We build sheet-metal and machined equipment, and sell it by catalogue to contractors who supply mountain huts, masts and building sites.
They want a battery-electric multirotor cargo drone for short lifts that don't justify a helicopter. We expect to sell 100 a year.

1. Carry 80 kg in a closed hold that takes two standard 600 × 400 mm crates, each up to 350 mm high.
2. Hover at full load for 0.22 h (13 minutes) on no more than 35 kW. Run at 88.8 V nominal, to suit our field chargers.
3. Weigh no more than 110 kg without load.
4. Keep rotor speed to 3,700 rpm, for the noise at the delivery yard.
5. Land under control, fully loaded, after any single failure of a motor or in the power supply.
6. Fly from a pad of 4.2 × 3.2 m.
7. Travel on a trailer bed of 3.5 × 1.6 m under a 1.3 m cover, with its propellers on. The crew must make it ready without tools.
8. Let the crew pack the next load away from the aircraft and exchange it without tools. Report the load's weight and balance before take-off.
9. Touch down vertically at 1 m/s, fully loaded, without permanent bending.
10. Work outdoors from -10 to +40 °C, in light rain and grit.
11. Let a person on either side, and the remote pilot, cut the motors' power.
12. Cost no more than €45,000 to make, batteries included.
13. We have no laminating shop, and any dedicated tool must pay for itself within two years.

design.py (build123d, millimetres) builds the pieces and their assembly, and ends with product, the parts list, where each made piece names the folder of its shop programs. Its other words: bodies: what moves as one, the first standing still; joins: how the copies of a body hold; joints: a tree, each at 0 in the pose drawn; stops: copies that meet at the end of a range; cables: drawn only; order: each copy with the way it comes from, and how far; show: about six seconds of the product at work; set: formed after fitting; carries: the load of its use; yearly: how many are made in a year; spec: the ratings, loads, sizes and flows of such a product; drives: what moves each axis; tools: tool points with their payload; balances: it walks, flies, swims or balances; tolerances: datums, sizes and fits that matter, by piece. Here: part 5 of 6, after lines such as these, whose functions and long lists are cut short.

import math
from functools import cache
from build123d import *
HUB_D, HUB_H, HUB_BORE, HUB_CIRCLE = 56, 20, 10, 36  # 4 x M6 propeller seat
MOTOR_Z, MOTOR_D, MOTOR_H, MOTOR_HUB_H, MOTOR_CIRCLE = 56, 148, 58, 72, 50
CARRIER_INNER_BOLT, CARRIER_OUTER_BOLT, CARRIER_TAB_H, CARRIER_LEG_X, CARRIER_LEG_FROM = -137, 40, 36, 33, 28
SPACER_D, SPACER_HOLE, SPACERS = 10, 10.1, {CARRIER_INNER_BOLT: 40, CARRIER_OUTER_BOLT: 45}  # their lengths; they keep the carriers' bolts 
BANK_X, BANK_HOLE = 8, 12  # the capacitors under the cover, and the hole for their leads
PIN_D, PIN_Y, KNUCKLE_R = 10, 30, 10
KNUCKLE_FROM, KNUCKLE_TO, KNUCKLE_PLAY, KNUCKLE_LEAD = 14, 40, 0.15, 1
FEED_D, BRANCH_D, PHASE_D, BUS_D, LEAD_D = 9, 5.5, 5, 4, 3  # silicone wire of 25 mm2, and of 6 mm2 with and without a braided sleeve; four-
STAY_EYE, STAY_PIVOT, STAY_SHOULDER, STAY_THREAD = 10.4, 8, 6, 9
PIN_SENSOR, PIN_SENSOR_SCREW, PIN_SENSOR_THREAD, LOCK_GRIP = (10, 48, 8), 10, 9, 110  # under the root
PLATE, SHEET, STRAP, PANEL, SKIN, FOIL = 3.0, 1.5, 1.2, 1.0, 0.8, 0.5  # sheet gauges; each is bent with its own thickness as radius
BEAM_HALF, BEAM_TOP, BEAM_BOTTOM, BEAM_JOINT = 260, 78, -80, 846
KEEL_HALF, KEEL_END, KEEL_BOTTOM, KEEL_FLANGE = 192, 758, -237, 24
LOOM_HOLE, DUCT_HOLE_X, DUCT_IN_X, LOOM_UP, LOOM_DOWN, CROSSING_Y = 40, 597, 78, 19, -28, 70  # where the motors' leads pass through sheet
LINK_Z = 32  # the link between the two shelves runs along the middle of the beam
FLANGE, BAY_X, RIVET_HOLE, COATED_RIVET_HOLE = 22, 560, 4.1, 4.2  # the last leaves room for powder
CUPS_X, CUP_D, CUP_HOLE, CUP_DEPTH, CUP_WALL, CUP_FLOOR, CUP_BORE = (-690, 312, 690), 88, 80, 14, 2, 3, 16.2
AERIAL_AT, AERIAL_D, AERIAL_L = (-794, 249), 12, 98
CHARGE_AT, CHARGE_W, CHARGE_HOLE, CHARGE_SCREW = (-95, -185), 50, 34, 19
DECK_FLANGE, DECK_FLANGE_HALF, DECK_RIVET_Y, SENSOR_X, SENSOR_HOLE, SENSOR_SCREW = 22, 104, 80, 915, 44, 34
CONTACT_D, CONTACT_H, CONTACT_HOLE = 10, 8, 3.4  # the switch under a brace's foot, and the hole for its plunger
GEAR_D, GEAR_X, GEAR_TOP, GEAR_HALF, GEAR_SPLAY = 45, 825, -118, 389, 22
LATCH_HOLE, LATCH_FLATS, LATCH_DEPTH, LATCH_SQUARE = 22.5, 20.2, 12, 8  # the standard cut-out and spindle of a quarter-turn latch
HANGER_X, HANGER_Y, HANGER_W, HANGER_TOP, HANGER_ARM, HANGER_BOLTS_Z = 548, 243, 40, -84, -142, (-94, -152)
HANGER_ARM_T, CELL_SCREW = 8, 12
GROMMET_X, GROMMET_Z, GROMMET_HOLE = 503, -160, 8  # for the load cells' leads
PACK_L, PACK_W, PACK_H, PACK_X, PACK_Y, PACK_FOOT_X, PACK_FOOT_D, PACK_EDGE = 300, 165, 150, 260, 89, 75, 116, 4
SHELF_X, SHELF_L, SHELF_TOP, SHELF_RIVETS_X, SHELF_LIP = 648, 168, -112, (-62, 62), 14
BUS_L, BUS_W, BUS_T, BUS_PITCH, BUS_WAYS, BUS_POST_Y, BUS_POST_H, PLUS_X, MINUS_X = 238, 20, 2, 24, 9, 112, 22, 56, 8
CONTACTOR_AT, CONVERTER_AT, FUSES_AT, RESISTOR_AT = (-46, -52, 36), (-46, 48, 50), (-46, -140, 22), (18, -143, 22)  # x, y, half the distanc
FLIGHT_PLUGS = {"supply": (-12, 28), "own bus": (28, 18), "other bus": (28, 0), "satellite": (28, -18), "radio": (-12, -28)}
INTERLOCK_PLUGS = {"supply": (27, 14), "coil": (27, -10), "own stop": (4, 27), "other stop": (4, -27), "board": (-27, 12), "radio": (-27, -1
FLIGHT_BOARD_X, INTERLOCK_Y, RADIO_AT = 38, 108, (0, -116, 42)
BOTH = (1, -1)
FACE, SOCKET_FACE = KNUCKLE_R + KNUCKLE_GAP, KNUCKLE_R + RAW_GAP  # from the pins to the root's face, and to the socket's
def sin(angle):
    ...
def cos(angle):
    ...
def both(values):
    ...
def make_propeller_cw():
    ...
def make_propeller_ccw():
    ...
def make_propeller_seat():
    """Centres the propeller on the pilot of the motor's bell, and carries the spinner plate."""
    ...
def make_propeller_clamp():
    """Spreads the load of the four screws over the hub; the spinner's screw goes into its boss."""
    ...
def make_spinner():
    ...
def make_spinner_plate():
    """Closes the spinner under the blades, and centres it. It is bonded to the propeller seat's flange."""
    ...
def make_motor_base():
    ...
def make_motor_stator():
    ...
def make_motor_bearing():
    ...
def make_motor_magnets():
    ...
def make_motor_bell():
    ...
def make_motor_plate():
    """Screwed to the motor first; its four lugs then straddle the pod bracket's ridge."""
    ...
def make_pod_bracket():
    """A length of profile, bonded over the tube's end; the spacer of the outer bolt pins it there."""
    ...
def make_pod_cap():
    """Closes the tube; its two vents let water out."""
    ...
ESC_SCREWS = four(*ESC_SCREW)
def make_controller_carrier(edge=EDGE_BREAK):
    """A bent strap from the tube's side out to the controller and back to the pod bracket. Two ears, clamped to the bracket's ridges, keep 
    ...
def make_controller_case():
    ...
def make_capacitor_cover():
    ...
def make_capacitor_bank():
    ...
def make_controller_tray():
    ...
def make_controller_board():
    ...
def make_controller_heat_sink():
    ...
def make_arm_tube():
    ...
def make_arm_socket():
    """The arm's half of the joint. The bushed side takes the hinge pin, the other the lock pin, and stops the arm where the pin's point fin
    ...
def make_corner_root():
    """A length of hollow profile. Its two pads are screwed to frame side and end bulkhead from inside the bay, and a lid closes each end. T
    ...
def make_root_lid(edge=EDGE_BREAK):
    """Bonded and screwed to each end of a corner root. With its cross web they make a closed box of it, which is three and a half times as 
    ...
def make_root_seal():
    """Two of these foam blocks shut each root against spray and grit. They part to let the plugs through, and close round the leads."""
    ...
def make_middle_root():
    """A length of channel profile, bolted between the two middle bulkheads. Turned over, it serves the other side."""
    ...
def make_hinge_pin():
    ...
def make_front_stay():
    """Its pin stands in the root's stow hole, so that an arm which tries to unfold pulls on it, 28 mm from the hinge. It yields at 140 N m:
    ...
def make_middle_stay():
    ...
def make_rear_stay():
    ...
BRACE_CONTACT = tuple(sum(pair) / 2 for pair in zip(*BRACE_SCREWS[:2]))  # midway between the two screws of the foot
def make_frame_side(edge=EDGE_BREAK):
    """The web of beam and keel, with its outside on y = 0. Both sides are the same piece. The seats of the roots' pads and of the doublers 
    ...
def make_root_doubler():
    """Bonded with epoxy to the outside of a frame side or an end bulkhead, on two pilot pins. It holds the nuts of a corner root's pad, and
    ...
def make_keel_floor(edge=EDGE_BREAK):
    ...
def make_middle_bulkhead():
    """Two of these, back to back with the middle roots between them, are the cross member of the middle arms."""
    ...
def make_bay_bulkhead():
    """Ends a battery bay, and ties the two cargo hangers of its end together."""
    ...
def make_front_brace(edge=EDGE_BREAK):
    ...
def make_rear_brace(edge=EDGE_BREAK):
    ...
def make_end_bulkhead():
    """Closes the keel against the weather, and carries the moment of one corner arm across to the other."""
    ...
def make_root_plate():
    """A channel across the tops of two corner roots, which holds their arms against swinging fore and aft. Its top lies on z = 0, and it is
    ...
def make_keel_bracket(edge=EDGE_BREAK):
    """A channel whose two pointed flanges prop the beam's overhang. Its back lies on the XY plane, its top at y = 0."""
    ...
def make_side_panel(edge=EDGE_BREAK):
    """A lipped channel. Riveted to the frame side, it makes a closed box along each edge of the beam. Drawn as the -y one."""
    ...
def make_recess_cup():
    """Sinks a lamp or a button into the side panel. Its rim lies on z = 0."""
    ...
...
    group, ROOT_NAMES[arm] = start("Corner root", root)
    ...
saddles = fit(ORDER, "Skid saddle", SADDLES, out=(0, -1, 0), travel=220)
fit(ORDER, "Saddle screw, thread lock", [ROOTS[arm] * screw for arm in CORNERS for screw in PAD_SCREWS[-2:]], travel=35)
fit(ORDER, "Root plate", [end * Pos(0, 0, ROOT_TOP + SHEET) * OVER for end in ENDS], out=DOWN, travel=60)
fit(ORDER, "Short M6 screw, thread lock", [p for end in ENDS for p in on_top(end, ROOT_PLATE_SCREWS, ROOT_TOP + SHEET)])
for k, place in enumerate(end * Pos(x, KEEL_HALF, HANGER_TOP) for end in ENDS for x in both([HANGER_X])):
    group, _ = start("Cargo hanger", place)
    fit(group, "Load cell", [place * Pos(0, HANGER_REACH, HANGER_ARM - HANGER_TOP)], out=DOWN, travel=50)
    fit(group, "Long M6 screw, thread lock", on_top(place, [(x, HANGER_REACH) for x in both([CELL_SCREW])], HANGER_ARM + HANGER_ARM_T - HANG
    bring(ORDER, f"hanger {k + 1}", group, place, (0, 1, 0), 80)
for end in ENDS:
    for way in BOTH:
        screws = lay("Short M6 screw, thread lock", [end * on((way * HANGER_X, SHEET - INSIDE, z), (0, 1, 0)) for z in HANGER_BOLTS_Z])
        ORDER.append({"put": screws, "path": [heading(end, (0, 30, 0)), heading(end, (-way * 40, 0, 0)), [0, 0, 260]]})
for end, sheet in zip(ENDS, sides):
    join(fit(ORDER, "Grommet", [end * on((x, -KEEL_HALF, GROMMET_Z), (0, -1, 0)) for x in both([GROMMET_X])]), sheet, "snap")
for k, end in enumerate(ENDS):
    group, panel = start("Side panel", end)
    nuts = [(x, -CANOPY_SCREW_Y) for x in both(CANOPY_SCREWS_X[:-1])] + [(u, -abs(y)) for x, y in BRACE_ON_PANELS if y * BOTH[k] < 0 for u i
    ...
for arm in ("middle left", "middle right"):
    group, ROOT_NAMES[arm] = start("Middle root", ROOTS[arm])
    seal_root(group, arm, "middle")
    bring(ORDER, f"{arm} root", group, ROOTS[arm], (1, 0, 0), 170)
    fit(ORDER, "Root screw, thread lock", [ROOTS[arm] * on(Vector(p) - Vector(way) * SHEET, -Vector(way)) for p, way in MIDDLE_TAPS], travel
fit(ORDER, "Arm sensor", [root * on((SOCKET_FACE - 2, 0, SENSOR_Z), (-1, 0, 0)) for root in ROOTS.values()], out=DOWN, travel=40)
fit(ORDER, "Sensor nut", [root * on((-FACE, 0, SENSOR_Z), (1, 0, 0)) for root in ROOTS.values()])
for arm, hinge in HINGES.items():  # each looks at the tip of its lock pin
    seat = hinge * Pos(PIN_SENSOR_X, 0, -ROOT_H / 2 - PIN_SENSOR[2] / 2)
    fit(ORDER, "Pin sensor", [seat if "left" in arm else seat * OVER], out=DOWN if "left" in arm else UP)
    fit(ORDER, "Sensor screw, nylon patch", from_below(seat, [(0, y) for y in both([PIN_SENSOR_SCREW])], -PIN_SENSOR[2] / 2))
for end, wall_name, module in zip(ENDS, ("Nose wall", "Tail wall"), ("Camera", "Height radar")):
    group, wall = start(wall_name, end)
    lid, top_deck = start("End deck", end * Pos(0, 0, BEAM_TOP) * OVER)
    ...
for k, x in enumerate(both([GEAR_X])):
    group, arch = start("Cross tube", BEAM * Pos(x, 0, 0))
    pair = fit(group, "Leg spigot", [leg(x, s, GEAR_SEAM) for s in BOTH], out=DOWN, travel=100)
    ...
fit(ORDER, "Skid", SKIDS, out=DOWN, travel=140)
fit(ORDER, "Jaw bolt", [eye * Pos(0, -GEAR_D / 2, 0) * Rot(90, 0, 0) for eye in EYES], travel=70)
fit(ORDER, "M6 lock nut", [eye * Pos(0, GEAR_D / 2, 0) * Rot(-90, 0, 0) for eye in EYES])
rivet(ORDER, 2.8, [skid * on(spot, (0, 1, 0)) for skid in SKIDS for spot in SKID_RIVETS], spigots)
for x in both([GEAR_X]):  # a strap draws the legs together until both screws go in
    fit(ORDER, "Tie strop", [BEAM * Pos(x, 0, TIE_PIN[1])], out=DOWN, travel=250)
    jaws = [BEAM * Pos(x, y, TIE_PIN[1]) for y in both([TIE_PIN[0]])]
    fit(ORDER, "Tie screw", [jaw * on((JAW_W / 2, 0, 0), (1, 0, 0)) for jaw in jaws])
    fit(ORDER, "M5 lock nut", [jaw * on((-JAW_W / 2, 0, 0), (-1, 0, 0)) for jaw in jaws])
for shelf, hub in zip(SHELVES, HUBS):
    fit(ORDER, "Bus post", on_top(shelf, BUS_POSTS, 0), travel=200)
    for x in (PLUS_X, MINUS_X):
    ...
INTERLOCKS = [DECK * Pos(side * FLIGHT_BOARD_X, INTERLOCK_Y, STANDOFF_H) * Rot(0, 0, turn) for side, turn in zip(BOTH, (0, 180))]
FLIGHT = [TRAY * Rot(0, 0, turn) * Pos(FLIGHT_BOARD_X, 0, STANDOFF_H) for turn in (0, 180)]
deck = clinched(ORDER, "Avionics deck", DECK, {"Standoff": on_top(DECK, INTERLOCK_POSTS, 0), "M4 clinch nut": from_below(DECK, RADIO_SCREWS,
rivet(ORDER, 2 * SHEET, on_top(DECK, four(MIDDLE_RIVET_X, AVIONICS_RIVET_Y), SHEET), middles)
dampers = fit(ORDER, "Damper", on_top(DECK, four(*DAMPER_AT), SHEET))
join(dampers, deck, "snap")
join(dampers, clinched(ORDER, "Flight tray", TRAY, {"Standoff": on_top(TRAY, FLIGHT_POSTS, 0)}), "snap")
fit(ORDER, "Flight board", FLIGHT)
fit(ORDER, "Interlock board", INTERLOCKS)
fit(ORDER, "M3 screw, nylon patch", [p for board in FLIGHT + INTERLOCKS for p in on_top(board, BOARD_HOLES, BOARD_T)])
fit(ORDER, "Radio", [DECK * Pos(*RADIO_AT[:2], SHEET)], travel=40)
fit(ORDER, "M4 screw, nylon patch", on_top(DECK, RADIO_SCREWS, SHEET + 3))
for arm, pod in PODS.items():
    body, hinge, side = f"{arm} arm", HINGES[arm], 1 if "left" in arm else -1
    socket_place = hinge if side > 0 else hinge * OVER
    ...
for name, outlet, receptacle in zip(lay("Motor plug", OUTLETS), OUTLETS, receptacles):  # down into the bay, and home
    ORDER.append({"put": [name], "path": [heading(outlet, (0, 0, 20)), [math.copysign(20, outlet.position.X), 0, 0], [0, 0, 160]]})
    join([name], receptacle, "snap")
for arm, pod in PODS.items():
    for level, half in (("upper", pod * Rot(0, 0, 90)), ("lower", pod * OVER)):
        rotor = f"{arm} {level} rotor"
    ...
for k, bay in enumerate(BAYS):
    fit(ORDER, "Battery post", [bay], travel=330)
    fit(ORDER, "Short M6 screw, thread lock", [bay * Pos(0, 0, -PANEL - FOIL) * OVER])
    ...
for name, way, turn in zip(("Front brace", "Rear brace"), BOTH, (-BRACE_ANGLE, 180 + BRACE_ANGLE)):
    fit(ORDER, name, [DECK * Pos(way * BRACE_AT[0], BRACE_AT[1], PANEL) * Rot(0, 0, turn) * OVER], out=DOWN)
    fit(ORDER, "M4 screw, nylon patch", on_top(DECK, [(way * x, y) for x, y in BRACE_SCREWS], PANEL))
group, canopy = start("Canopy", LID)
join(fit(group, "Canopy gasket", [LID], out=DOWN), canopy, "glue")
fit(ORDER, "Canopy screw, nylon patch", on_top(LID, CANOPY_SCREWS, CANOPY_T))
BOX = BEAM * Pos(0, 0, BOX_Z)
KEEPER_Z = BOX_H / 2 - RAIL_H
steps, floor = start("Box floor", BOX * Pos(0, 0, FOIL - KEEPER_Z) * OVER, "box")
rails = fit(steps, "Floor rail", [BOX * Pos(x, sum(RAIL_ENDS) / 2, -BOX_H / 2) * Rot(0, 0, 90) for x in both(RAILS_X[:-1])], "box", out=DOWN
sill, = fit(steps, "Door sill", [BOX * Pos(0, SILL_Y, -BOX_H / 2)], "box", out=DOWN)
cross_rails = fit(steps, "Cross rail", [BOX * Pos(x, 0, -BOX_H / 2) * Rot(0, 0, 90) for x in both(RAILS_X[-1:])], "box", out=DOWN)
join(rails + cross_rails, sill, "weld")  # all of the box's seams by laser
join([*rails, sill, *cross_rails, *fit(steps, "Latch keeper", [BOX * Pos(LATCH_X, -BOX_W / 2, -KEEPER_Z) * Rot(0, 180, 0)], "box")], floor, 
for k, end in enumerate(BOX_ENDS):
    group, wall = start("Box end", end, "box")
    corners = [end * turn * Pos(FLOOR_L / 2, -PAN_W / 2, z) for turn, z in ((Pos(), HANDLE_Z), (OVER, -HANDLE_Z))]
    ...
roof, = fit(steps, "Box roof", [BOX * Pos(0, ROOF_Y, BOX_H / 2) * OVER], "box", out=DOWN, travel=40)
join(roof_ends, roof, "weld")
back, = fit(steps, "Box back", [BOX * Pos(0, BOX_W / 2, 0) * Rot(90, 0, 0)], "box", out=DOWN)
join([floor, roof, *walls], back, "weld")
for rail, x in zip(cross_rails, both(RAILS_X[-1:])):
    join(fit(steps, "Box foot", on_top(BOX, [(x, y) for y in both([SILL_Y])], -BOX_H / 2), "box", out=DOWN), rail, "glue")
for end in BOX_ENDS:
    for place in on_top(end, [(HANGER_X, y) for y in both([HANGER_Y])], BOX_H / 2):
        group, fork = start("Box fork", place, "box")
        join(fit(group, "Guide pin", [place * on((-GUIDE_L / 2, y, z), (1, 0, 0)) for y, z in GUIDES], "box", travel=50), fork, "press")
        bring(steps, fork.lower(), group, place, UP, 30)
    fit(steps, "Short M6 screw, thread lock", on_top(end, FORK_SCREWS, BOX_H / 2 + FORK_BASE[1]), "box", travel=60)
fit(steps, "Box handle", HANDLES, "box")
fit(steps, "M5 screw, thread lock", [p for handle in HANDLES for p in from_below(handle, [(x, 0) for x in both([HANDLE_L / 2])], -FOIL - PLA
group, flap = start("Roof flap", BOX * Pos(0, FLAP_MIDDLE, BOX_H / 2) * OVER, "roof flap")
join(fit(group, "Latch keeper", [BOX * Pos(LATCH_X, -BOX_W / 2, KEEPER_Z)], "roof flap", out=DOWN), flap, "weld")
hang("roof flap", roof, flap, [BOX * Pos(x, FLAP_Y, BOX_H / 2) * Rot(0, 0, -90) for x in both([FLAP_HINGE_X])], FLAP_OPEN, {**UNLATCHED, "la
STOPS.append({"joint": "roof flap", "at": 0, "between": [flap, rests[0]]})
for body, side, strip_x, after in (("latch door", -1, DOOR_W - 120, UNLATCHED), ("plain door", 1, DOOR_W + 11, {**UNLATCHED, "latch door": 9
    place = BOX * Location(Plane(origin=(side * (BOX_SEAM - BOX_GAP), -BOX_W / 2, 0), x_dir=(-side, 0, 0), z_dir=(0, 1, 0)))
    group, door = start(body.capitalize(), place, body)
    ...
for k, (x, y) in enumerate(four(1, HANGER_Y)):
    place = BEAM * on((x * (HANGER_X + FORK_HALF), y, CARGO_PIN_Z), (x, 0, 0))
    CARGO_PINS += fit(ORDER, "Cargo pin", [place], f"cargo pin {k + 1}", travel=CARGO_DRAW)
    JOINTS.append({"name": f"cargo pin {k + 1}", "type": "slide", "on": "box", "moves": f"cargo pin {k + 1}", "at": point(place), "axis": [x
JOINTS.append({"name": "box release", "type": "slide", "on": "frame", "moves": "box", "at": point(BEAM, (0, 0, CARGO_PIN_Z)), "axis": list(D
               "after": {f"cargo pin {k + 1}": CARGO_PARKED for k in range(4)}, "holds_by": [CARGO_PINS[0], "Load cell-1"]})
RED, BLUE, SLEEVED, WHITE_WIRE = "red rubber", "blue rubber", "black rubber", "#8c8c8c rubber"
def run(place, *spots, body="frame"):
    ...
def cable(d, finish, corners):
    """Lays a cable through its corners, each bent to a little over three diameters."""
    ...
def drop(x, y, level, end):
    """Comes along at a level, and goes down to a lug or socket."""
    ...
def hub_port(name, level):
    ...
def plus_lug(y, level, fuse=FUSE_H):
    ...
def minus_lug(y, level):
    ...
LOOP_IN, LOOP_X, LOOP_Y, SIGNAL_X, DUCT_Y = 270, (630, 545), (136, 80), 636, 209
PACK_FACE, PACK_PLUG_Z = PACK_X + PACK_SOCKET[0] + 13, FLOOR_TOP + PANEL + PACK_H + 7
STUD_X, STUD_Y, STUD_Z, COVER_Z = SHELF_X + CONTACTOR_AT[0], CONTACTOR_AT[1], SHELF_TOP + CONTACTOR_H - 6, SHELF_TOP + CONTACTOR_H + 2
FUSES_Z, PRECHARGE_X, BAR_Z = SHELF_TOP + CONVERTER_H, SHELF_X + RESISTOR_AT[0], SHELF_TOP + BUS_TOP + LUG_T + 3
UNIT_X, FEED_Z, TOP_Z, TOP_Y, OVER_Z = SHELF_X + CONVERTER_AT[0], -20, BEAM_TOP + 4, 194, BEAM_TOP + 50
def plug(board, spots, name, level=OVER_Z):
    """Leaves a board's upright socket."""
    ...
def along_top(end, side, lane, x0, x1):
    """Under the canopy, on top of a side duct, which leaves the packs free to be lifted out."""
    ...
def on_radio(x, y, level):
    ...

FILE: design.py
# The two brace contacts lie in series with the sensors of the middle left arm. Their lead passes over that arm's root.
contact_x, contact_y, contact_z = *BRACE_CONTACT, BEAM_TOP - SKIN - CONTACT_H
cable(LEAD_D, SLEEVED, run(BEAM, *drop(-contact_x, contact_y, 58, contact_z)[::-1], *drop(contact_x - 2, contact_y, 58, contact_z)))
cable(LEAD_D, SLEEVED, run(BEAM, (contact_x + 2, contact_y, contact_z), (contact_x + 2, contact_y, LOOM_DOWN - 10), (70, 204, LOOM_DOWN - 10)))
for lug, finish, z in ((plus_lug, RED, LINK_Z + 6), (minus_lug, SLEEVED, LINK_Z - 6)):  # the link; it passes between the packs when they are lifted out
    cable(FEED_D, finish, run(ENDS[0], *lug(0, z)[::-1]) + run(ENDS[1], *lug(0, z)))
# Over a hood, every lead runs along its own slot.
for k, (end, interlock) in enumerate(zip(ENDS, INTERLOCKS)):
    left = BOTH[k]  # the interlocks' side, seen from this end
    for side in BOTH:
        plus, minus = side * PACK_Y - 15, side * PACK_Y + 15
        cable(FEED_D, SLEEVED, run(end, (PACK_FACE, minus, PACK_PLUG_Z), (420, minus, PACK_PLUG_Z), (510, side * BUS_PITCH, FEED_Z), *minus_lug(side * BUS_PITCH, FEED_Z)))
        way = [(520, plus, PACK_PLUG_Z), (520, STUD_Y + 6, STUD_Z)] if side > 0 else [(430, plus, PACK_PLUG_Z), (520, STUD_Y - 6, STUD_Z)]
        cable(FEED_D, RED, run(end, (PACK_FACE, plus, PACK_PLUG_Z), *way, (STUD_X - 24, STUD_Y + 6 * side, STUD_Z)))
        x = STUD_X + 13 - 6 * side
        cable(FEED_D, RED, run(end, *drop(x, STUD_Y - 9, FEED_Z + 12, COVER_Z)[::-1], (x, side * BUS_PITCH, FEED_Z + 42), *plus_lug(side * BUS_PITCH, FEED_Z + 42, 0)))
        y = 144 + 6 * side
        cell = [(HANGER_X - 25, side * HANGER_Y, GROMMET_Z), (GROMMET_X, side * HANGER_Y, GROMMET_Z), (GROMMET_X, y, GROMMET_Z), (GROMMET_X, y, -76), (BAY_X, y, -76)]
        cable(LEAD_D, SLEEVED, run(end, *cell, *hub_port("cell 2" if side > 0 else "cell 1", -76)))
        cup = [(CUPS_X[2], side * (BEAM_HALF - CUP_DEPTH - 26), 0), (CUPS_X[2], side * 207, 0), (640, side * 217, 15), (440, side * 217, 15)]
        way = [(440, 120, 15), (425, PACK_Y + 22, PACK_PLUG_Z + 3), (PACK_FACE, PACK_Y + 22, PACK_PLUG_Z + 3)] if side > 0 else [(440, 100, 15), (470, 125, -50), (BAY_X, 146, -56), *hub_port("lamp", -56)]
        cable(LEAD_D, SLEEVED, run(end, *cup, *way))  # the power button, or the lamp
        x, y, z = -CHARGE_AT[0] - 3 * side, 153 - 3 * side, LOOM_DOWN + 3 * side
        column, high = DUCT_HOLE_X - 9 * side, LOOM_UP - 3 + 3 * side
        charge = [(x, KEEL_HALF - 18, CHARGE_AT[1]), (x, y, CHARGE_AT[1]), (DUCT_IN_X + 10, y, z), (DUCT_IN_X + 10, DUCT_Y, z), (520 - 2 * side, DUCT_Y, z), (565 - 2 * side, DUCT_Y, high), (column, DUCT_Y, high)]
        if side > 0:
            way = [(column, 172, high), (column, 150, 56), (column, FUSES_AT[1] + 60, 56), *drop(582, FUSES_AT[1] - 8, 56, FUSES_Z)]
        else:
            way = [(column, 160, high), (622, 160, -42), (610, 134, -42), (610, BRANCHES[5], -42), *drop(SHELF_X + MINUS_X, BRANCHES[5], -42, BAR_Z)]
        cable(PHASE_D, RED if side > 0 else SLEEVED, run(end, *charge, *way))
    # The two packs are linked for CAN and the wake contact.
    cable(BUS_D, WHITE_WIRE, run(end, (PACK_FACE, -PACK_Y, PACK_PLUG_Z), (402, -PACK_Y, PACK_PLUG_Z), (402, -PACK_Y, -48), (402, PACK_Y, -48), (402, PACK_Y, PACK_PLUG_Z), (PACK_FACE, PACK_Y, PACK_PLUG_Z)))
    cable(BUS_D, WHITE_WIRE, run(end, (PACK_FACE, PACK_Y + 27, PACK_PLUG_Z), (460, PACK_Y + 27, PACK_PLUG_Z), (BAY_X, 152, -66), *hub_port("packs", -66)))
    cable(BRANCH_D, RED, run(end, (STUD_X - 6, STUD_Y - 16, STUD_Z), *drop(STUD_X - 6, FUSES_AT[1] + 6, STUD_Z, FUSES_Z)))
    cable(LEAD_D, RED, run(end, (STUD_X + 22, RESISTOR_AT[1] - 8, SHELF_TOP + 8), (PRECHARGE_X - 16, RESISTOR_AT[1] - 8, SHELF_TOP + 8)))  # the precharge unit bridges the contactor
    cable(LEAD_D, RED, run(end, (STUD_X + 18, STUD_Y - 16, STUD_Z), (STUD_X + 18, RESISTOR_AT[1], STUD_Z), *drop(PRECHARGE_X - 6, RESISTOR_AT[1], STUD_Z, SHELF_TOP + RESISTOR_H)))
    signal = [(PRECHARGE_X - 16, RESISTOR_AT[1] + 10, SHELF_TOP + 8), (SIGNAL_X, RESISTOR_AT[1] + 10, SHELF_TOP + 8), (SIGNAL_X, -100, -78), (SIGNAL_X, 90, -78)]
    cable(LEAD_D, SLEEVED, run(end, *signal, *hub_port("precharge", -78)))
    cable(LEAD_D, SLEEVED, run(end, (STUD_X + 14, STUD_Y + 27, -73), (STUD_X + 14, 0, -73), (SIGNAL_X - 3, 100, -73), *hub_port("contactor", -73)))
    cable(LEAD_D, RED, run(end, *drop(STUD_X - 17, FUSES_AT[1] + 10, -70, FUSES_Z)[::-1], (568, -105, -70), (568, -5, -70), *drop(STUD_X - 13, 22, -70, SHELF_TOP + CONVERTER_H)))
    cable(LEAD_D, SLEEVED, run(end, *drop(SHELF_X + MINUS_X, BUS_PITCH, -42, BAR_Z)[::-1], *drop(UNIT_X + 20, BUS_PITCH, -42, SHELF_TOP + CONVERTER_H)))
    cable(LEAD_D, SLEEVED, run(end, *drop(UNIT_X - 22, 84, -70, SHELF_TOP + CONVERTER_H)[::-1], *hub_port("supply", -70)))
    # Camera and radar send their leads up through the end bay's top, and over the end bulkhead.
    over = [(SENSOR_X - (23, 30)[k], -30, BEAM_BOTTOM + 14), (BEAM_JOINT, -30, BEAM_BOTTOM + 14), (BEAM_JOINT, -30, TOP_Z + 8)]
    if k == 0:
        cable(BUS_D, SLEEVED, run(end, *over) + along_top(end, -1, 1, 86, 700)[::-1] + on_radio(18, -10, TOP_Z + 36))
    else:
        cable(BUS_D, SLEEVED, run(end, *over, (770, -30, TOP_Z + 8), (740, 148, TOP_Z + 8), *drop(648, 148, TOP_Z + 8, -52), (620, 162, -52), *hub_port("radar", -52)))
    for board, name, lane in ((FLIGHT[k], "own bus", 0), (FLIGHT[1 - k], "other bus", 1)):
        port = hub_port(name, TOP_Z)
        cable(BUS_D, WHITE_WIRE, plug(board, FLIGHT_PLUGS, name, OVER_Z + 8 * lane) + run(end, (80 - 30 * lane, 66, OVER_Z + 8 * lane)) + along_top(end, 1, lane, 98 - 6 * lane, 570) + run(end, *port))
    cable(BUS_D, SLEEVED, plug(FLIGHT[k], FLIGHT_PLUGS, "satellite") + along_top(end, -1, 0, 98, 680) + run(end, (820, 0, TOP_Z + 2), (SENSOR_X - 28, 0, TOP_Z + 2)))
    for name, lane, x, y, z in (("supply", 3, 578, 60, SHELF_TOP + CONVERTER_H), ("coil", 2, 579, -74, SHELF_TOP + CONTACTOR_H - 12)):
        cable(BUS_D, SLEEVED, plug(interlock, INTERLOCK_PLUGS, name, TOP_Z + 30) + along_top(end, left, lane, 92 - 6 * lane, 440)
              + run(end, (510 + 20 * left * (lane - 2.5), left * (TOP_Y + 5 * lane), TOP_Z + 8), (x, y, TOP_Z + 24), (x, y, z)))
    for board, name, shift in ((interlock, "own stop", 2), (INTERLOCKS[1 - k], "other stop", -2)):
        x = CUPS_X[1] + shift
        button = [(x, CUP_DEPTH + 32 - BEAM_HALF, 0), (x, -201, 0), (x - 42, -201, 30), (x - 52, shift - 215, 55), (x - 52, shift - 215, TOP_Z), (54 + shift, shift - 215, TOP_Z), (54 + shift, -150, TOP_Z + 10)]  # at the rear, between the screws of the brace's foot
        button += [(88 + shift, -100, TOP_Z + 4), (88 + shift, 60, TOP_Z + 4), (78 + shift, 72, TOP_Z + 36)] if left > 0 else []
        cable(LEAD_D, RED, run(end, *button) + plug(board, INTERLOCK_PLUGS, name, TOP_Z + 38 + shift)[::-1])
    cable(LEAD_D, SLEEVED, plug(FLIGHT[k], FLIGHT_PLUGS, "supply", OVER_Z - 4) + plug(interlock, INTERLOCK_PLUGS, "board", OVER_Z - 4)[::-1])
    cable(LEAD_D, WHITE_WIRE, plug(FLIGHT[k], FLIGHT_PLUGS, "radio", OVER_Z) + on_radio(left * 18, 22, OVER_Z))
    cable(LEAD_D, SLEEVED, plug(interlock, INTERLOCK_PLUGS, "radio", OVER_Z + 18) + on_radio(left * 6, 22, OVER_Z + 18))
    aerial = run(end, (-AERIAL_AT[0], AERIAL_AT[1], BEAM_BOTTOM + 9), (-AERIAL_AT[0], AERIAL_AT[1], -60), (158, AERIAL_AT[1] - 2, -60), (158, AERIAL_AT[1] - 2, 30), (130, 216, 56), (130, 216, TOP_Z + 9), (124, 180, TOP_Z + 9), (104, 172, TOP_Z + 3))
    cable(LEAD_D, SLEEVED, aerial + run(BEAM, *([(96, RADIO_AT[1] + 20, TOP_Z + 9)] if left > 0 else [(-60, RADIO_AT[1], TOP_Z + 9)]), (left * 25, RADIO_AT[1] + 10 + 10 * left, TOP_Z + 9)))

if __name__ == "__main__":
    assembly = Compound(children=[
        *[place * make_keel_floor() for place in PLACES["Keel floor"]],  # Keel floor
        *[place * make_frame_side() for place in PLACES["Frame side"]],  # Frame side
        *[place * make_pilot_pin() for place in PLACES["Pilot pin"]],  # Pilot pin
        *[place * make_root_doubler() for place in PLACES["Root doubler"]],  # Root doubler
        *[place * make_clinch_nut(3) for place in PLACES["M3 clinch nut"]],  # M3 clinch nut
        *[place * make_clinch_nut(8) for place in PLACES["M8 clinch nut"]],  # M8 clinch nut
        *[place * make_rivet(1.5) for place in PLACES["Keel rivet"]],  # Keel rivet
        *[place * make_rivet(1.8) for place in PLACES["Panel rivet"]],  # Panel rivet
        *[place * make_battery_tray() for place in PLACES["Battery tray"]],  # Battery tray
        *[place * make_rivet(3) for place in PLACES["Deck rivet"]],  # Deck rivet
        *[place * make_middle_bulkhead() for place in PLACES["Middle bulkhead"]],  # Middle bulkhead
        *[place * make_bay_bulkhead() for place in PLACES["Bay bulkhead"]],  # Bay bulkhead
        *[place * make_end_bulkhead() for place in PLACES["End bulkhead"]],  # End bulkhead
        *[place * make_power_shelf() for place in PLACES["Power shelf"]],  # Power shelf
        *[place * make_clinch_nut(4) for place in PLACES["M4 clinch nut"]],  # M4 clinch nut
        *[place * make_rivet(2.5) for place in PLACES["Frame rivet"]],  # Frame rivet
        *[place * make_rivet(2) for place in PLACES["Shelf rivet"]],  # Shelf rivet
        *[place * make_rivet(1.7) for place in PLACES["End rivet"]],  # End rivet
        *[place * make_rivet(2.2) for place in PLACES["Corner rivet"]],  # Corner rivet
        *[place * make_grommet(LOOM_HOLE, SHEET) for place in PLACES["Loom grommet"]],  # Loom grommet
        *[place * make_grommet(LOOM_HOLE, PANEL) for place in PLACES["Side grommet"]],  # Side grommet
        *[place * make_keel_bracket() for place in PLACES["Keel bracket"]],  # Keel bracket
        *[place * make_charge_socket() for place in PLACES["Charge socket"]],  # Charge socket
        *[place * make_motor_receptacle() for place in PLACES["Motor receptacle"]],  # Motor receptacle
        *[place * make_motor_plug() for place in PLACES["Motor plug"]],  # Motor plug
        *[place * make_button_screw(3, 6) for place in PLACES["M3 screw, nylon patch"]],  # M3 screw, nylon patch
        *[place * make_corner_root() for place in PLACES["Corner root"]],  # Corner root
        *[place * make_root_seal() for place in PLACES["Root seal"]],  # Root seal
        *[place * make_root_lid() for place in PLACES["Root lid"]],  # Root lid
        *[place * make_button_screw(8, 16) for place in PLACES["Pad screw, thread lock"]],  # Pad screw, thread lock
        *[place * make_button_screw(8, 10) for place in PLACES["Root screw, thread lock"]],  # Root screw, thread lock
        *[place * make_skid_saddle() for place in PLACES["Skid saddle"]],  # Skid saddle
        *[place * make_button_screw(8, 25) for place in PLACES["Saddle screw, thread lock"]],  # Saddle screw, thread lock
        *[place * make_root_plate() for place in PLACES["Root plate"]],  # Root plate
        *[place * make_button_screw(6, 16) for place in PLACES["Long M6 screw, thread lock"]],  # Long M6 screw, thread lock
        *[place * make_cargo_hanger() for place in PLACES["Cargo hanger"]],  # Cargo hanger
        *[place * make_load_cell() for place in PLACES["Load cell"]],  # Load cell
        *[place * make_button_screw(6, 12) for place in PLACES["Short M6 screw, thread lock"]],  # Short M6 screw, thread lock
        *[place * make_grommet(GROMMET_HOLE, PANEL) for place in PLACES["Grommet"]],  # Grommet
        *[place * make_side_panel() for place in PLACES["Side panel"]],  # Side panel
        *[place * make_clinch_nut(4, 0.75) for place in PLACES["Short M4 clinch nut"]],  # Short M4 clinch nut
        *[place * make_brace_contact() for place in PLACES["Brace contact"]],  # Brace contact
        *[place * make_recess_cup() for place in PLACES["Recess cup"]],  # Recess cup
        *[place * make_power_button() for place in PLACES["Power button"]],  # Power button
        *[place * make_stop_button() for place in PLACES["Stop button"]],  # Stop button
        *[place * make_panel_lamp() for place in PLACES["Position lamp"]],  # Position lamp
        *[place * make_thin_nut(16, 19, 2.5) for place in PLACES["Panel nut"]],  # Panel nut
        *[place * make_aerial() for place in PLACES["Aerial"]],  # Aerial
        *[place * make_lock_nut(6) for place in PLACES["M6 lock nut"]],  # M6 lock nut
        *[place * make_middle_root() for place in PLACES["Middle root"]],  # Middle root
        *[place * make_arm_sensor() for place in PLACES["Arm sensor"]],  # Arm sensor
        *[place * make_thin_nut(8, 13, 4) for place in PLACES["Sensor nut"]],  # Sensor nut
        *[place * make_pin_sensor() for place in PLACES["Pin sensor"]],  # Pin sensor
        *[place * make_button_screw(3, 16) for place in PLACES["Sensor screw, nylon patch"]],  # Sensor screw, nylon patch
        *[place * make_cross_tube() for place in PLACES["Cross tube"]],  # Cross tube
        *[place * make_leg_spigot() for place in PLACES["Leg spigot"]],  # Leg spigot
        *[place * make_rivet(2.8) for place in PLACES["Leg rivet"]],  # Leg rivet
        *[place * make_skid_cap() for place in PLACES["Skid cap"]],  # Skid cap
        *[place * make_cap_screw(6, 25) for place in PLACES["Clamp screw, thread lock"]],  # Clamp screw, thread lock
        *[place * make_skid() for place in PLACES["Skid"]],  # Skid
        *[place * make_jaw_bolt() for place in PLACES["Jaw bolt"]],  # Jaw bolt
        *[place * make_tie_strop() for place in PLACES["Tie strop"]],  # Tie strop
        *[place * make_cap_screw(5, 20) for place in PLACES["Tie screw"]],  # Tie screw
        *[place * make_end_wall() for place in PLACES["Nose wall"]],  # Nose wall
        *[place * make_end_deck() for place in PLACES["End deck"]],  # End deck
        *[place * make_end_floor() for place in PLACES["End floor"]],  # End floor
        *[place * make_end_splice() for place in PLACES["End splice"]],  # End splice
        *[place * make_camera() for place in PLACES["Camera"]],  # Camera
        *[place * make_button_screw(4, 8) for place in PLACES["M4 screw, nylon patch"]],  # M4 screw, nylon patch
        *[place * make_satellite_antenna() for place in PLACES["Satellite antenna"]],  # Satellite antenna
        *[place * make_end_wall() for place in PLACES["Tail wall"]],  # Tail wall
        *[place * make_height_radar() for place in PLACES["Height radar"]],  # Height radar
        *[place * make_bus_post() for place in PLACES["Bus post"]],  # Bus post
        *[place * make_bus_bar() for place in PLACES["Bus bar"]],  # Bus bar
        *[place * make_clinch_nut(6) for place in PLACES["M6 clinch nut"]],  # M6 clinch nut
        *[place * make_fuse_cradle() for place in PLACES["Fuse cradle"]],  # Fuse cradle
        *[place * make_cube_fuse() for place in PLACES["Branch fuse"]],  # Branch fuse
        *[place * make_cube_fuse() for place in PLACES["Link fuse"]],  # Link fuse
        *[place * make_cable_lug(6, 8) for place in PLACES["Fuse lug"]],  # Fuse lug
        *[place * make_cable_lug(10, 8) for place in PLACES["Link lug"]],  # Link lug
        *[place * make_fuse_bush() for place in PLACES["Fuse bush"]],  # Fuse bush
        *[place * make_button_screw(6, 35) for place in PLACES["Fuse screw, nylon patch"]],  # Fuse screw, nylon patch
        *[place * make_cable_lug(6, 6) for place in PLACES["Branch lug"]],  # Branch lug
        *[place * make_cable_lug(10, 6) for place in PLACES["Feed lug"]],  # Feed lug
        *[place * make_button_screw(6, 10) for place in PLACES["Terminal screw, nylon patch"]],  # Terminal screw, nylon patch
        *[place * make_contactor() for place in PLACES["Contactor"]],  # Contactor
        *[place * make_converter() for place in PLACES["Converter"]],  # Converter
        *[place * make_fuse_block() for place in PLACES["Fuse block"]],  # Fuse block
        *[place * make_precharge_unit() for place in PLACES["Precharge unit"]],  # Precharge unit
        *[place * make_bus_fence() for place in PLACES["Bus fence"]],  # Bus fence
        *[place * make_bus_hood() for place in PLACES["Bus hood"]],  # Bus hood
        *[place * make_signal_hub() for place in PLACES["Signal hub"]],  # Signal hub
        *[place * make_avionics_deck() for place in PLACES["Avionics deck"]],  # Avionics deck
        *[place * make_standoff() for place in PLACES["Standoff"]],  # Standoff
        *[place * make_damper() for place in PLACES["Damper"]],  # Damper
        *[place * make_flight_tray() for place in PLACES["Flight tray"]],  # Flight tray
        *[place * make_flight_board() for place in PLACES["Flight board"]],  # Flight board
        *[place * make_interlock_board() for place in PLACES["Interlock board"]],  # Interlock board
        *[place * make_radio() for place in PLACES["Radio"]],  # Radio
        *[place * make_arm_tube() for place in PLACES["Arm tube"]],  # Arm tube
        *[place * make_arm_socket() for place in PLACES["Arm socket"]],  # Arm socket
        *[place * make_hinge_bush() for place in PLACES["Hinge bush"]],  # Hinge bush
        *[place * make_pod_bracket() for place in PLACES["Pod bracket"]],  # Pod bracket
        *[place * make_pod_cap() for place in PLACES["Pod cap"]],  # Pod cap
        *[place * make_edge_trim() for place in PLACES["Edge trim"]],  # Edge trim
        *[place * make_motor_plate() for place in PLACES["Motor plate"]],  # Motor plate
        *[place * make_motor_base() for place in PLACES["Motor base"]],  # Motor base
        *[place * make_motor_stator() for place in PLACES["Motor stator"]],  # Motor stator
        *[place * make_motor_bearing() for place in PLACES["Motor bearing"]],  # Motor bearing
        *[place * make_motor_bell() for place in PLACES["Motor bell"]],  # Motor bell
        *[place * make_motor_magnets() for place in PLACES["Motor magnets"]],  # Motor magnets
        *[place * make_sunk_screw(6, 12) for place in PLACES["Motor screw, thread lock"]],  # Motor screw, thread lock
        *[place * make_cap_screw(5, 45) for place in PLACES["Plate bolt, thread lock"]],  # Plate bolt, thread lock
        *[place * make_spacer(SPACERS[CARRIER_INNER_BOLT]) for place in PLACES["Tube spacer"]],  # Tube spacer
        *[place * make_spacer(SPACERS[CARRIER_OUTER_BOLT]) for place in PLACES["Bracket spacer"]],  # Bracket spacer
        *[place * make_controller_carrier() for place in PLACES["Controller carrier"]],  # Controller carrier
        *[place * make_grommet(BANK_HOLE, STRAP) for place in PLACES["Pod grommet"]],  # Pod grommet
        *[place * make_controller_tray() for place in PLACES["Controller tray"]],  # Controller tray
        *[place * make_controller_board() for place in PLACES["Controller board"]],  # Controller board
        *[place * make_controller_heat_sink() for place in PLACES["Controller heat sink"]],  # Controller heat sink
        *[place * make_button_screw(3, 5) for place in PLACES["Controller screw, nylon patch"]],  # Controller screw, nylon patch
        *[place * make_controller_case() for place in PLACES["Controller case"]],  # Controller case
        *[place * make_button_screw(5, 55) for place in PLACES["Arm bolt"]],  # Arm bolt
        *[place * make_button_screw(5, 50) for place in PLACES["Short arm bolt"]],  # Short arm bolt
        *[place * make_lock_nut(5) for place in PLACES["M5 lock nut"]],  # M5 lock nut
        *[place * make_cap_screw(3, 40) for place in PLACES["Carrier bolt"]],  # Carrier bolt
        *[place * make_lock_nut(3) for place in PLACES["M3 lock nut"]],  # M3 lock nut
        *[place * make_capacitor_bank() for place in PLACES["Capacitor bank"]],  # Capacitor bank
        *[place * make_capacitor_cover() for place in PLACES["Capacitor cover"]],  # Capacitor cover
        *[place * make_hinge_pin() for place in PLACES["Hinge pin"]],  # Hinge pin
        *[place * make_pin_clip() for place in PLACES["Pin clip"]],  # Pin clip
        *[place * make_ball_lock_pin(LOCK_GRIP) for place in PLACES["Arm lock pin"]],  # Arm lock pin
        *[place * make_stay_washer() for place in PLACES["Stay washer"]],  # Stay washer
        *[place * make_front_stay() for place in PLACES["Front stay"]],  # Front stay
        *[place * make_middle_stay() for place in PLACES["Middle stay"]],  # Middle stay
        *[place * make_rear_stay() for place in PLACES["Rear stay"]],  # Rear stay
        *[place * make_stay_screw() for place in PLACES["Stay screw, thread lock"]],  # Stay screw, thread lock
        *[place * make_propeller_seat() for place in PLACES["Propeller seat"]],  # Propeller seat
        *[place * make_spinner_plate() for place in PLACES["Spinner plate"]],  # Spinner plate
        *[place * make_propeller_ccw() for place in PLACES["Propeller CCW"]],  # Propeller CCW
        *[place * make_propeller_clamp() for place in PLACES["Propeller clamp"]],  # Propeller clamp
        *[place * make_cap_screw(6, 45) for place in PLACES["Propeller screw, thread lock"]],  # Propeller screw, thread lock
        *[place * make_spinner() for place in PLACES["Spinner"]],  # Spinner
        *[place * make_propeller_cw() for place in PLACES["Propeller CW"]],  # Propeller CW
        *[place * make_battery_post() for place in PLACES["Battery post"]],  # Battery post
        *[place * make_battery_pack() for place in PLACES["Battery pack"]],  # Battery pack
        *[place * make_battery_bar() for place in PLACES["Battery bar"]],  # Battery bar
        *[place * make_battery_pad() for place in PLACES["Battery pad"]],  # Battery pad
        *[place * make_thumb_screw() for place in PLACES["Thumb screw"]],  # Thumb screw
        *[place * make_front_brace() for place in PLACES["Front brace"]],  # Front brace
        *[place * make_rear_brace() for place in PLACES["Rear brace"]],  # Rear brace
        *[place * make_canopy() for place in PLACES["Canopy"]],  # Canopy
        *[place * make_canopy_gasket() for place in PLACES["Canopy gasket"]],  # Canopy gasket
        *[place * make_button_screw(4, 8) for place in PLACES["Canopy screw, nylon patch"]],  # Canopy screw, nylon patch
        *[place * make_box_floor() for place in PLACES["Box floor"]],  # Box floor
        *[place * make_floor_rail() for place in PLACES["Floor rail"]],  # Floor rail
        *[place * make_door_sill() for place in PLACES["Door sill"]],  # Door sill
        *[place * make_cross_rail() for place in PLACES["Cross rail"]],  # Cross rail
        *[place * make_latch_keeper() for place in PLACES["Latch keeper"]],  # Latch keeper
        *[place * make_box_end() for place in PLACES["Box end"]],  # Box end
        *[place * make_handle_plate() for place in PLACES["Handle plate"]],  # Handle plate
        *[place * make_box_end_pan() for place in PLACES["Box end pan"]],  # Box end pan
        *[place * make_box_beam() for place in PLACES["Box beam"]],  # Box beam
        *[place * make_flap_rest() for place in PLACES["Flap rest"]],  # Flap rest
        *[place * make_box_roof() for place in PLACES["Box roof"]],  # Box roof
        *[place * make_box_back() for place in PLACES["Box back"]],  # Box back
        *[place * make_box_foot() for place in PLACES["Box foot"]],  # Box foot
        *[place * make_box_fork() for place in PLACES["Box fork"]],  # Box fork

        *[place * make_guide_pin() for place in PLACES["Guide pin"]],  # Guide pin
        *[place * make_box_handle() for place in PLACES["Box handle"]],  # Box handle
        *[place * make_button_screw(5, 10) for place in PLACES["M5 screw, thread lock"]],  # M5 screw, thread lock
        *[place * make_roof_flap() for place in PLACES["Roof flap"]],  # Roof flap
        *[place * make_fixed_leaf() for place in PLACES["Fixed leaf"]],  # Fixed leaf
        *[place * make_moving_leaf() for place in PLACES["Moving leaf"]],  # Moving leaf
        *[place * make_rivet(1.9) for place in PLACES["Hinge rivet"]],  # Hinge rivet
        *[place * make_latch_door() for place in PLACES["Latch door"]],  # Latch door
        *[place * make_door_strip() for place in PLACES["Door strip"]],  # Door strip
        *[place * make_latch_housing() for place in PLACES["Latch housing"]],  # Latch housing
        *[place * make_latch_spindle() for place in PLACES["Latch spindle"]],  # Latch spindle
        *[place * make_thin_nut(22, 27, 4) for place in PLACES["Latch nut"]],  # Latch nut
        *[place * make_latch_cam() for place in PLACES["Latch cam"]],  # Latch cam
        *[place * make_button_screw(6, 8) for place in PLACES["Cam screw, thread lock"]],  # Cam screw, thread lock
        *[place * make_plain_door() for place in PLACES["Plain door"]],  # Plain door
        *[place * make_ball_lock_pin(40) for place in PLACES["Cargo pin"]],  # Cargo pin
    ])

SHEET_ALLOY, BAR_ALLOY, COVER_PLASTIC = "aluminium 5052-H32", "aluminium 6061-T6", "ASA"
WHITE, LIGHT, GREY, DARK = "#ececec paint", "#c4c4c4 paint", "#969696 paint", "#4c4c4c paint"
BLACK, BRIGHT, STAINLESS, DARK_PLASTIC, WHITE_PLASTIC = "#3a3a3a anodised", "aluminium", "stainless steel", "#434343 plastic", "#e2e2e2 plastic"
MOTOR = "brushless outrunner motor 13425, 50 KV, for 24 cells, 4 kW, 20 N m peak, sensorless"
CONTROLLER = "brushless speed controller 120 V 150 A, CAN, potted, with supply leads and three 6 mm phase sockets"
HINGE, LATCH = "butt hinge 56 x 52 x 1.4, aluminium", "quarter-turn latch for a 22.5 x 20.2 cut-out, wing handle, sprung"


def made(folder, material, finish):
    return {"folder": folder, "material": material, "finish": finish}


def bought(name, material, finish, grams, *threads):
    return {"bought": name, "material": material, "finish": finish, "grams": grams, **({"threads": list(threads)} if threads else {})}


def male(d, pitch, z0, z1, x=0, y=0):
    return {"male": True, "d": d, "pitch": pitch, "from": [x, y, z0], "to": [x, y, z1]}


def female(d, pitch, z0, z1, x=0, y=0):
    return {**male(d, pitch, z0, z1, x, y), "male": False}


def standard(name):
    return {"bought": name, "finish": STAINLESS}


def pin_bores(face, z):
    """Half of a folding joint: both bores are reamed in one set-up, and the milled face behind them is set from them."""
    bore_axes = [[0, y, z] for y in both([PIN_Y])]
    return {"general": "ISO 2768-mK", "datums": [face, *bore_axes], "features": [{"at": face, "place": 0.03}, *[{"at": at, "size": "H7", "position": 0.04} for at in bore_axes]]}


KNUCKLE_Z = (KNUCKLE_FROM + KNUCKLE_TO) / 2
ROTORS, PAYLOAD = [drive["joint"] for drive in DRIVES], 80
product = {
    "name": "Twelve-rotor electric cargo drone",
    "yearly": 100,
    "pieces": {
        "Keel floor": made("keel_floor", SHEET_ALLOY, "aluminium"),
        "Frame side": made("frame_side", SHEET_ALLOY, GREY),
        "Root doubler": made("root_doubler", SHEET_ALLOY, "aluminium"),
        "Battery tray": made("battery_tray", SHEET_ALLOY, "aluminium"),
        "Middle bulkhead": made("middle_bulkhead", SHEET_ALLOY, "aluminium"),
        "Bay bulkhead": made("bay_bulkhead", SHEET_ALLOY, "aluminium"),
        "End bulkhead": made("end_bulkhead", SHEET_ALLOY, "aluminium"),
        "Power shelf": made("power_shelf", SHEET_ALLOY, "aluminium"),
        "Keel bracket": made("keel_bracket", SHEET_ALLOY, GREY),
        "Corner root": made("corner_root", "aluminium 6063-T6", BRIGHT),
        "Root lid": made("root_lid", SHEET_ALLOY, BRIGHT),
        "Root seal": made("root_seal", "foam", "black foam"),
        "Middle root": made("middle_root", BAR_ALLOY, BRIGHT),
        "Root plate": made("root_plate", SHEET_ALLOY, "aluminium"),
        "Skid saddle": made("skid_saddle", BAR_ALLOY, BRIGHT),
        "Skid cap": made("skid_cap", BAR_ALLOY, BRIGHT),
        "Cargo hanger": made("cargo_hanger", BAR_ALLOY, BRIGHT),
        "Side panel": made("side_panel", SHEET_ALLOY, LIGHT),
        "Recess cup": made("recess_cup", COVER_PLASTIC, WHITE_PLASTIC),
        "Cross tube": made("cross_tube", BAR_ALLOY, WHITE),
        "Leg spigot": made("leg_spigot", BAR_ALLOY, BRIGHT),
        "Skid": made("skid", BAR_ALLOY, WHITE),
        "Nose wall": made("end_wall", SHEET_ALLOY, DARK),
        "Tail wall": made("end_wall", SHEET_ALLOY, LIGHT),
        "End deck": made("end_deck", SHEET_ALLOY, LIGHT),
        "End floor": made("end_floor", SHEET_ALLOY, LIGHT),
        "End splice": made("end_splice", SHEET_ALLOY, LIGHT),
        "Bus bar": made("bus_bar", "copper", "copper"),
        "Fuse cradle": made("fuse_cradle", "PA12", WHITE_PLASTIC),
        "Bus fence": made("bus_fence", "PA12", WHITE_PLASTIC),
        "Bus hood": made("bus_hood", "PA12", "#e2e2e2 plastic"),
        "Signal hub": made("signal_hub", "FR4", "green"),
        "Avionics deck": made("avionics_deck", SHEET_ALLOY, "aluminium"),
        "Flight tray": made("flight_tray", SHEET_ALLOY, "aluminium"),
        "Flight board": made("flight_board", "FR4", "green"),
        "Interlock board": made("interlock_board", "FR4", "green"),
        "Arm tube": made("arm_tube", BAR_ALLOY, BLACK),
        "Arm socket": made("arm_socket", "aluminium 7075-T6", BLACK),
        "Pod bracket": made("pod_bracket", BAR_ALLOY, BLACK),
        "Pod cap": made("pod_cap", COVER_PLASTIC, DARK_PLASTIC),
        "Motor plate": made("motor_plate", BAR_ALLOY, BLACK),
        "Controller carrier": made("controller_carrier", SHEET_ALLOY, BLACK),
        "Controller case": made("controller_case", COVER_PLASTIC, DARK_PLASTIC),
        "Capacitor cover": made("capacitor_cover", COVER_PLASTIC, DARK_PLASTIC),
        "Hinge pin": made("hinge_pin", "stainless steel 303", STAINLESS),
        "Front stay": made("front_stay", "stainless steel 304", STAINLESS),
        "Middle stay": made("middle_stay", "stainless steel 304", STAINLESS),
        "Rear stay": made("rear_stay", "stainless steel 304", STAINLESS),
        "Propeller seat": made("propeller_seat", BAR_ALLOY, BLACK),
        "Spinner plate": made("spinner_plate", COVER_PLASTIC, DARK_PLASTIC),
        "Propeller clamp": made("propeller_clamp", BAR_ALLOY, BLACK),
        "Spinner": made("spinner", COVER_PLASTIC, DARK_PLASTIC),
        "Battery post": made("battery_post", BAR_ALLOY, "aluminium"),
        "Battery bar": made("battery_bar", SHEET_ALLOY, "aluminium"),
        "Battery pad": made("battery_pad", "foam", "black foam"),
        "Front brace": made("front_brace", SHEET_ALLOY, "aluminium"),
        "Rear brace": made("rear_brace", SHEET_ALLOY, "aluminium"),
        "Canopy": made("canopy", "ASA", WHITE_PLASTIC),
        "Box floor": made("box_floor", SHEET_ALLOY, DARK),
        "Floor rail": made("floor_rail", SHEET_ALLOY, DARK),
        "Door sill": made("door_sill", SHEET_ALLOY, DARK),
        "Cross rail": made("cross_rail", SHEET_ALLOY, DARK),
        "Latch keeper": made("latch_keeper", SHEET_ALLOY, DARK),
        "Box foot": made("box_foot", "rubber EPDM", "black rubber"),
        "Handle plate": made("handle_plate", SHEET_ALLOY, DARK),
        "Flap rest": made("flap_rest", SHEET_ALLOY, DARK),
        "Box end pan": made("box_end_pan", SHEET_ALLOY, DARK),
        "Box beam": made("box_beam", SHEET_ALLOY, DARK),
        "Box end": made("box_end", SHEET_ALLOY, DARK),
        "Box roof": made("box_roof", SHEET_ALLOY, DARK),
        "Box back": made("box_back", SHEET_ALLOY, DARK),
        "Box fork": made("box_fork", BAR_ALLOY, BRIGHT),
        "Box handle": made("box_handle", BAR_ALLOY, BRIGHT),
        "Roof flap": made("roof_flap", SHEET_ALLOY, DARK),
        "Plain door": made("plain_door", SHEET_ALLOY, DARK),
        "Latch door": made("latch_door", SHEET_ALLOY, DARK),
        "Door strip": made("door_strip", SHEET_ALLOY, DARK),
        "Latch cam": made("latch_cam", "stainless steel 304", STAINLESS),
        "Propeller CW": bought("carbon propeller 39.3 x 16 inch, two blades, clockwise", "carbon fibre", DARK_PLASTIC, 290),
        "Propeller CCW": bought("carbon propeller 39.3 x 16 inch, two blades, anticlockwise", "carbon fibre", DARK_PLASTIC, 290),
        "Motor base": bought(MOTOR, "aluminium 7075", BLACK, 250, *[female(6, 1, 0, 10, MOTOR_CIRCLE / 2 * cos(a), MOTOR_CIRCLE / 2 * sin(a)) for a in range(0, 360, 90)]),
        "Motor stator": bought(MOTOR, "copper on silicon steel", "copper", 700),
        "Motor bearing": bought(MOTOR, "bearing steel", "steel", 30),
        "Motor bell": bought(MOTOR, "aluminium and steel", BLACK, 340, *[female(6, 1, MOTOR_HUB_H, MOTOR_HUB_H - 13, HUB_CIRCLE / 2 * cos(a), HUB_CIRCLE / 2 * sin(a)) for a in range(45, 360, 90)]),
        "Motor magnets": bought(MOTOR, "neodymium", "nickel", 230),
        "Controller tray": bought(CONTROLLER, "aluminium", BLACK, 130, *[female(3, 0.5, 0, 5, x, y) for x, y in ESC_SCREWS]),
        "Controller board": bought(CONTROLLER, "FR4", "green", 70),
        "Controller heat sink": bought(CONTROLLER, "aluminium", "#1e1e1e anodised", 110),
        "Capacitor bank": bought("capacitor module 1000 uF 160 V", "aluminium", "#22315c plastic", 30),
        "Battery pack": bought("lithium battery pack 88.8 V 28 Ah, with protection, thermistor, wake contact and 300 A fuse", "lithium cells", "#2a2a2a plastic", 11000),
        "Contactor": bought("sealed DC contactor 120 V 500 A, 12 V coil, with auxiliary contact and terminal cover", "PA6", "#202020 plastic", 380),
        "Converter": bought("DC-DC converter 60-110 V to 12 V 8 A, fused", "aluminium", BRIGHT, 170),
        "Fuse block": bought("covered fuse block 125 V DC, three ways: 60, 5 and 3 A", "PA6", "#202020 plastic", 60),
        "Precharge unit": bought("precharge relay with resistor 47 ohm 50 W", "aluminium", "#c8a03c anodised", 40),
        "Branch fuse": bought("cube fuse 100 A 125 V DC, 8.5 mm through hole", "ceramic and copper", "#d9b23a plastic", 18),
        "Link fuse": bought("cube fuse 250 A 125 V DC, 8.5 mm through hole", "ceramic and copper", "#d9b23a plastic", 18),
        "Fuse bush": bought("insulating shoulder bush for M6, 8 x 10, flange 14 x 2", "glass epoxy laminate", "#b8b078 plastic", 0.8),
        "Fuse lug": bought("right-angle crimp lug 6 mm2, M8", "copper", "tin", 6),
        "Link lug": bought("right-angle crimp lug 25 mm2, M8", "copper", "tin", 11),
        "Branch lug": bought("right-angle crimp lug 6 mm2, M6", "copper", "tin", 5),
        "Feed lug": bought("right-angle crimp lug 25 mm2, M6", "copper", "tin", 10),
        "Grommet": bought("push-in grommet, tapered, for an 8 mm hole in 1 mm sheet", "rubber EPDM", "black rubber", 0.4),
        "Pod grommet": bought("push-in grommet, tapered, for a 12 mm hole in 1.2 mm sheet", "rubber EPDM", "black rubber", 0.7),
        "Loom grommet": bought("push-in grommet, tapered, for a 40 mm hole in 1.5 mm sheet", "rubber EPDM", "black rubber", 3.5),
        "Side grommet": bought("push-in grommet, tapered, for a 40 mm hole in 1 mm sheet", "rubber EPDM", "black rubber", 3.5),
        "Edge trim": bought("edge trim, channel for 4.3 mm, 120 long", "rubber EPDM", "black rubber", 1.5),
        "Canopy gasket": bought("closed-cell foam tape 18 x 1.5, self-adhesive, 5 m", "foam", "black foam", 14),
        "Bus post": bought("standoff insulator 22 mm, M4", "polyester moulding", "#a8281e plastic", 10, male(4, 0.7, 0, -5), female(4, 0.7, BUS_POST_H, BUS_POST_H - 10)),
        "Charge socket": bought("flanged charging socket 125 V 60 A, with cap", "PA6", "#333333 plastic", 45),
        "Motor receptacle": bought("panel receptacle 125 V DC, 2 x 120 A and 3 signal contacts, keyed, flange for 2 x M3", "PA6", "#d9b23a plastic", 17),
        "Motor plug": bought("cable plug 125 V DC, 2 x 120 A and 3 signal contacts, keyed, latching", "PA6", "#d9b23a plastic", 16),
        "Radio": bought("data and video radio 900 MHz, 5 W, with two 12 V inputs and a coded kill output for three transmitters", "aluminium", BRIGHT, 90),
        "Aerial": bought("stub aerial 900 MHz, bulkhead mount M6", "PA6", "#6a6a6a plastic", 18, male(6, 1, 0, -9)),
        "Satellite antenna": bought("GNSS receiver with compass and antenna, 5 V", "ASA", WHITE_PLASTIC, 60),
        "Height radar": bought("height radar 24 GHz, 12 V 2 W", "ASA", "#202020 plastic", 110, *[female(4, 0.7, 0, 9, 0, y) for y in both([SENSOR_SCREW])]),
        "Camera": bought("landing camera, 12 V 3 W", "aluminium", "#202020 plastic", 100, *[female(4, 0.7, 0, 9, 0, y) for y in both([SENSOR_SCREW])]),
        "Load cell": bought("tension load cell 2 kN, 2 x M6 and a slotted eye", "aluminium", "#1c1c1c anodised", 190, *[female(6, 1, 0, -12, x) for x in both([CELL_SCREW])]),
        "Arm sensor": bought("inductive proximity sensor M8 x 1, 4 mm on all metals, 12 V", "stainless steel 304", STAINLESS, 10, male(8, 1, 0, 30)),
        "Pin sensor": bought("inductive proximity sensor, flat, side sensing, 4 mm on all metals, 12 V", "PBT", "#202020 plastic", 7),
        "Position lamp": bought("panel indicator lamp 16 mm, LED, 12 V DC, white", "brass, nickel-plated", "nickel", 22, male(16, 1, 0, -24)),
        "Power button": bought("latching push button 16 mm, sealed, 36 V 2 A", "brass, nickel-plated", "nickel", 18, male(16, 1, 0, -24)),
        "Stop button": bought("emergency stop button 16 mm, 30 mm metal head, twist release, 2 NC", "aluminium", BRIGHT, 24, male(16, 1, 0, -20)),
        "Brace contact": bought("sealed miniature plunger switch, flange 10, 12 V, closes when pressed", "PA6", "#202020 plastic", 1),
        "Panel nut": bought("panel nut M16 x 1", "brass, nickel-plated", "nickel", 2.4, female(16, 1, 0, 2.5)),
        "Damper": bought("hollow damping ball 16 x 15, push-in, 30 Shore A, for 30 g", "silicone", "black rubber", 1.3),
        "Tube spacer": bought("round spacer 5.3 x 10 x 40, aluminium", "aluminium", BRIGHT, 6),
        "Bracket spacer": bought("round spacer 5.3 x 10 x 45, aluminium", "aluminium", BRIGHT, 7),
        "Hinge bush": bought("wrapped composite bush 10 x 12 x 20", "bronze", "bronze", 5),
        "Arm lock pin": bought("ball lock pin 10 x 110, round handle, stainless, 43 kN double shear", "stainless steel 304", STAINLESS, 75),
        "Stay screw, thread lock": bought("shoulder screw 8 x 6, M6, stainless", "stainless steel 304", STAINLESS, 9.4, male(6, 1, 0, -STAY_THREAD)),
        "Stay washer": bought("rubber washer 8.5 x 14 x 4", "rubber EPDM", "black rubber", 0.4),
        "Cargo pin": bought("ball lock pin 10 x 40, round handle, stainless, 43 kN double shear", "stainless steel 304", STAINLESS, 40),
        "Jaw bolt": bought("jaw bolt M6 x 54 with collar, stainless", "stainless steel 304", STAINLESS, 26, male(6, 1, -GEAR_D + 8, -GEAR_D - 9)),
        "Tie strop": bought("strop of braided polyester 5 mm, 6.5 kN, with two solid thimbles 1,145 apart", "polyester", "#b4b4b4 plastic", 34),
        "Thumb screw": bought("star knob 40, tall hub, M6 x 12 with nylon patch", "PA6", "#a8281e plastic", 18, male(6, 1, 0, -12)),
        "Fixed leaf": bought(HINGE, "aluminium", "#262626 anodised", 8),
        "Moving leaf": bought(HINGE, "aluminium", "#262626 anodised", 6),
        "Latch housing": bought(LATCH, "PA6", "#262626 plastic", 10, male(22, 1.5, 0, 1 - LATCH_DEPTH)),
        "Latch spindle": bought(LATCH, "zinc", "chrome", 20, female(6, 1, 0.2 - LATCH_DEPTH - PLATE, 10.2 - LATCH_DEPTH - PLATE)),
        "Latch nut": bought("panel nut M22 x 1.5", "PA6", "#262626 plastic", 2, female(22, 1.5, 0, 4)),
        "M8 clinch nut": bought("self-clinching nut M8, for 1.5 mm sheet", "stainless steel 304", STAINLESS, 3.4, female(8, 1.25, -0.9, 5.5)),
        "Pilot pin": bought("self-clinching flush-head pilot pin 3 x 6, tapered tip, for a 3.5 mm hole in 1 mm sheet or thicker", "stainless steel 304", STAINLESS, 0.4),
        "Short M4 clinch nut": bought("self-clinching nut M4, for 0.8 mm sheet", "stainless steel 304", STAINLESS, 0.7, female(4, 0.7, -0.75, 2)),
        **{name: {**bought(f"closed-end blind rivet 4 mm, dome, aluminium, for a grip of {grip}", "aluminium AlMg5", DARK if name == "Hinge rivet" else BRIGHT, 0.7), "set": True} for grip, name in RIVETS.items()},
        "M3 screw, nylon patch": standard("ISO7380 M3x6"),
        "Controller screw, nylon patch": standard("ISO7380 M3x5"),
        "Sensor screw, nylon patch": standard("ISO7380 M3x16"),
        "M4 screw, nylon patch": standard("ISO7380 M4x8"),
        "Canopy screw, nylon patch": {"bought": "ISO7380 M4x8", "finish": "blackened steel"},
        "M5 screw, thread lock": standard("ISO7380 M5x10"),
        "Arm bolt": {"bought": "ISO7380 M5x55", "finish": "blackened steel"},
        "Short arm bolt": {"bought": "ISO7380 M5x50", "finish": "blackened steel"},
        "Cam screw, thread lock": standard("ISO7380 M6x8"),
        "Terminal screw, nylon patch": standard("ISO7380 M6x10"),
        "Fuse screw, nylon patch": standard("ISO7380 M6x35"),
        "Short M6 screw, thread lock": standard("ISO7380 M6x12"),
        "Long M6 screw, thread lock": standard("ISO7380 M6x16"),
        "Root screw, thread lock": standard("ISO7380 M8x10"),
        "Pad screw, thread lock": standard("ISO7380 M8x16"),
        "Saddle screw, thread lock": standard("ISO7380 M8x25"),
        "Tie screw": standard("ISO4762 M5x20"),
        "Plate bolt, thread lock": standard("ISO4762 M5x45"),
        "Clamp screw, thread lock": standard("ISO4762 M6x25"),
        "Propeller screw, thread lock": standard("ISO4762 M6x45"),
        "Motor screw, thread lock": standard("ISO10642 M6x12"),
        "Carrier bolt": {"bought": "ISO4762 M3x40", "finish": "blackened steel"},
        "M3 lock nut": {"bought": "ISO10511 M3", "finish": "blackened steel"},
        "M5 lock nut": {"bought": "ISO7040 M5", "finish": "blackened steel"},
        "M6 lock nut": standard("ISO7040 M6"),
        "Sensor nut": standard("ISO4035 M8x1"),
        "M3 clinch nut": standard("CLINCH M3"),
        "M4 clinch nut": standard("CLINCH M4"),
        "M6 clinch nut": standard("CLINCH M6"),
        "Standoff": standard("STANDOFF M3x8"),
        "Pin clip": standard("DIN6799 8"),
        "Guide pin": standard("ISO2338 4x40"),
    },
    "bodies": BODIES,
    "joins": JOINS,
    "joints": JOINTS,
    "stops": STOPS,
    "drives": DRIVES,
    "tools": [{"on": floor, "at": point(BOX, (0, 0, FOIL - KEEPER_Z)), "payload_kg": PAYLOAD}],
    "carries": [{"on": [floor], "newtons": round(PAYLOAD * 9.81)}],
    "balances": True,
    "tolerances": {**{root: pin_bores([-FACE, PIN_Y, KNUCKLE_Z], 0) for root in ("Corner root", "Middle root")}, "Arm socket": pin_bores([SOCKET_FACE, PIN_Y - KNUCKLE_R / 2, 0], KNUCKLE_Z)},
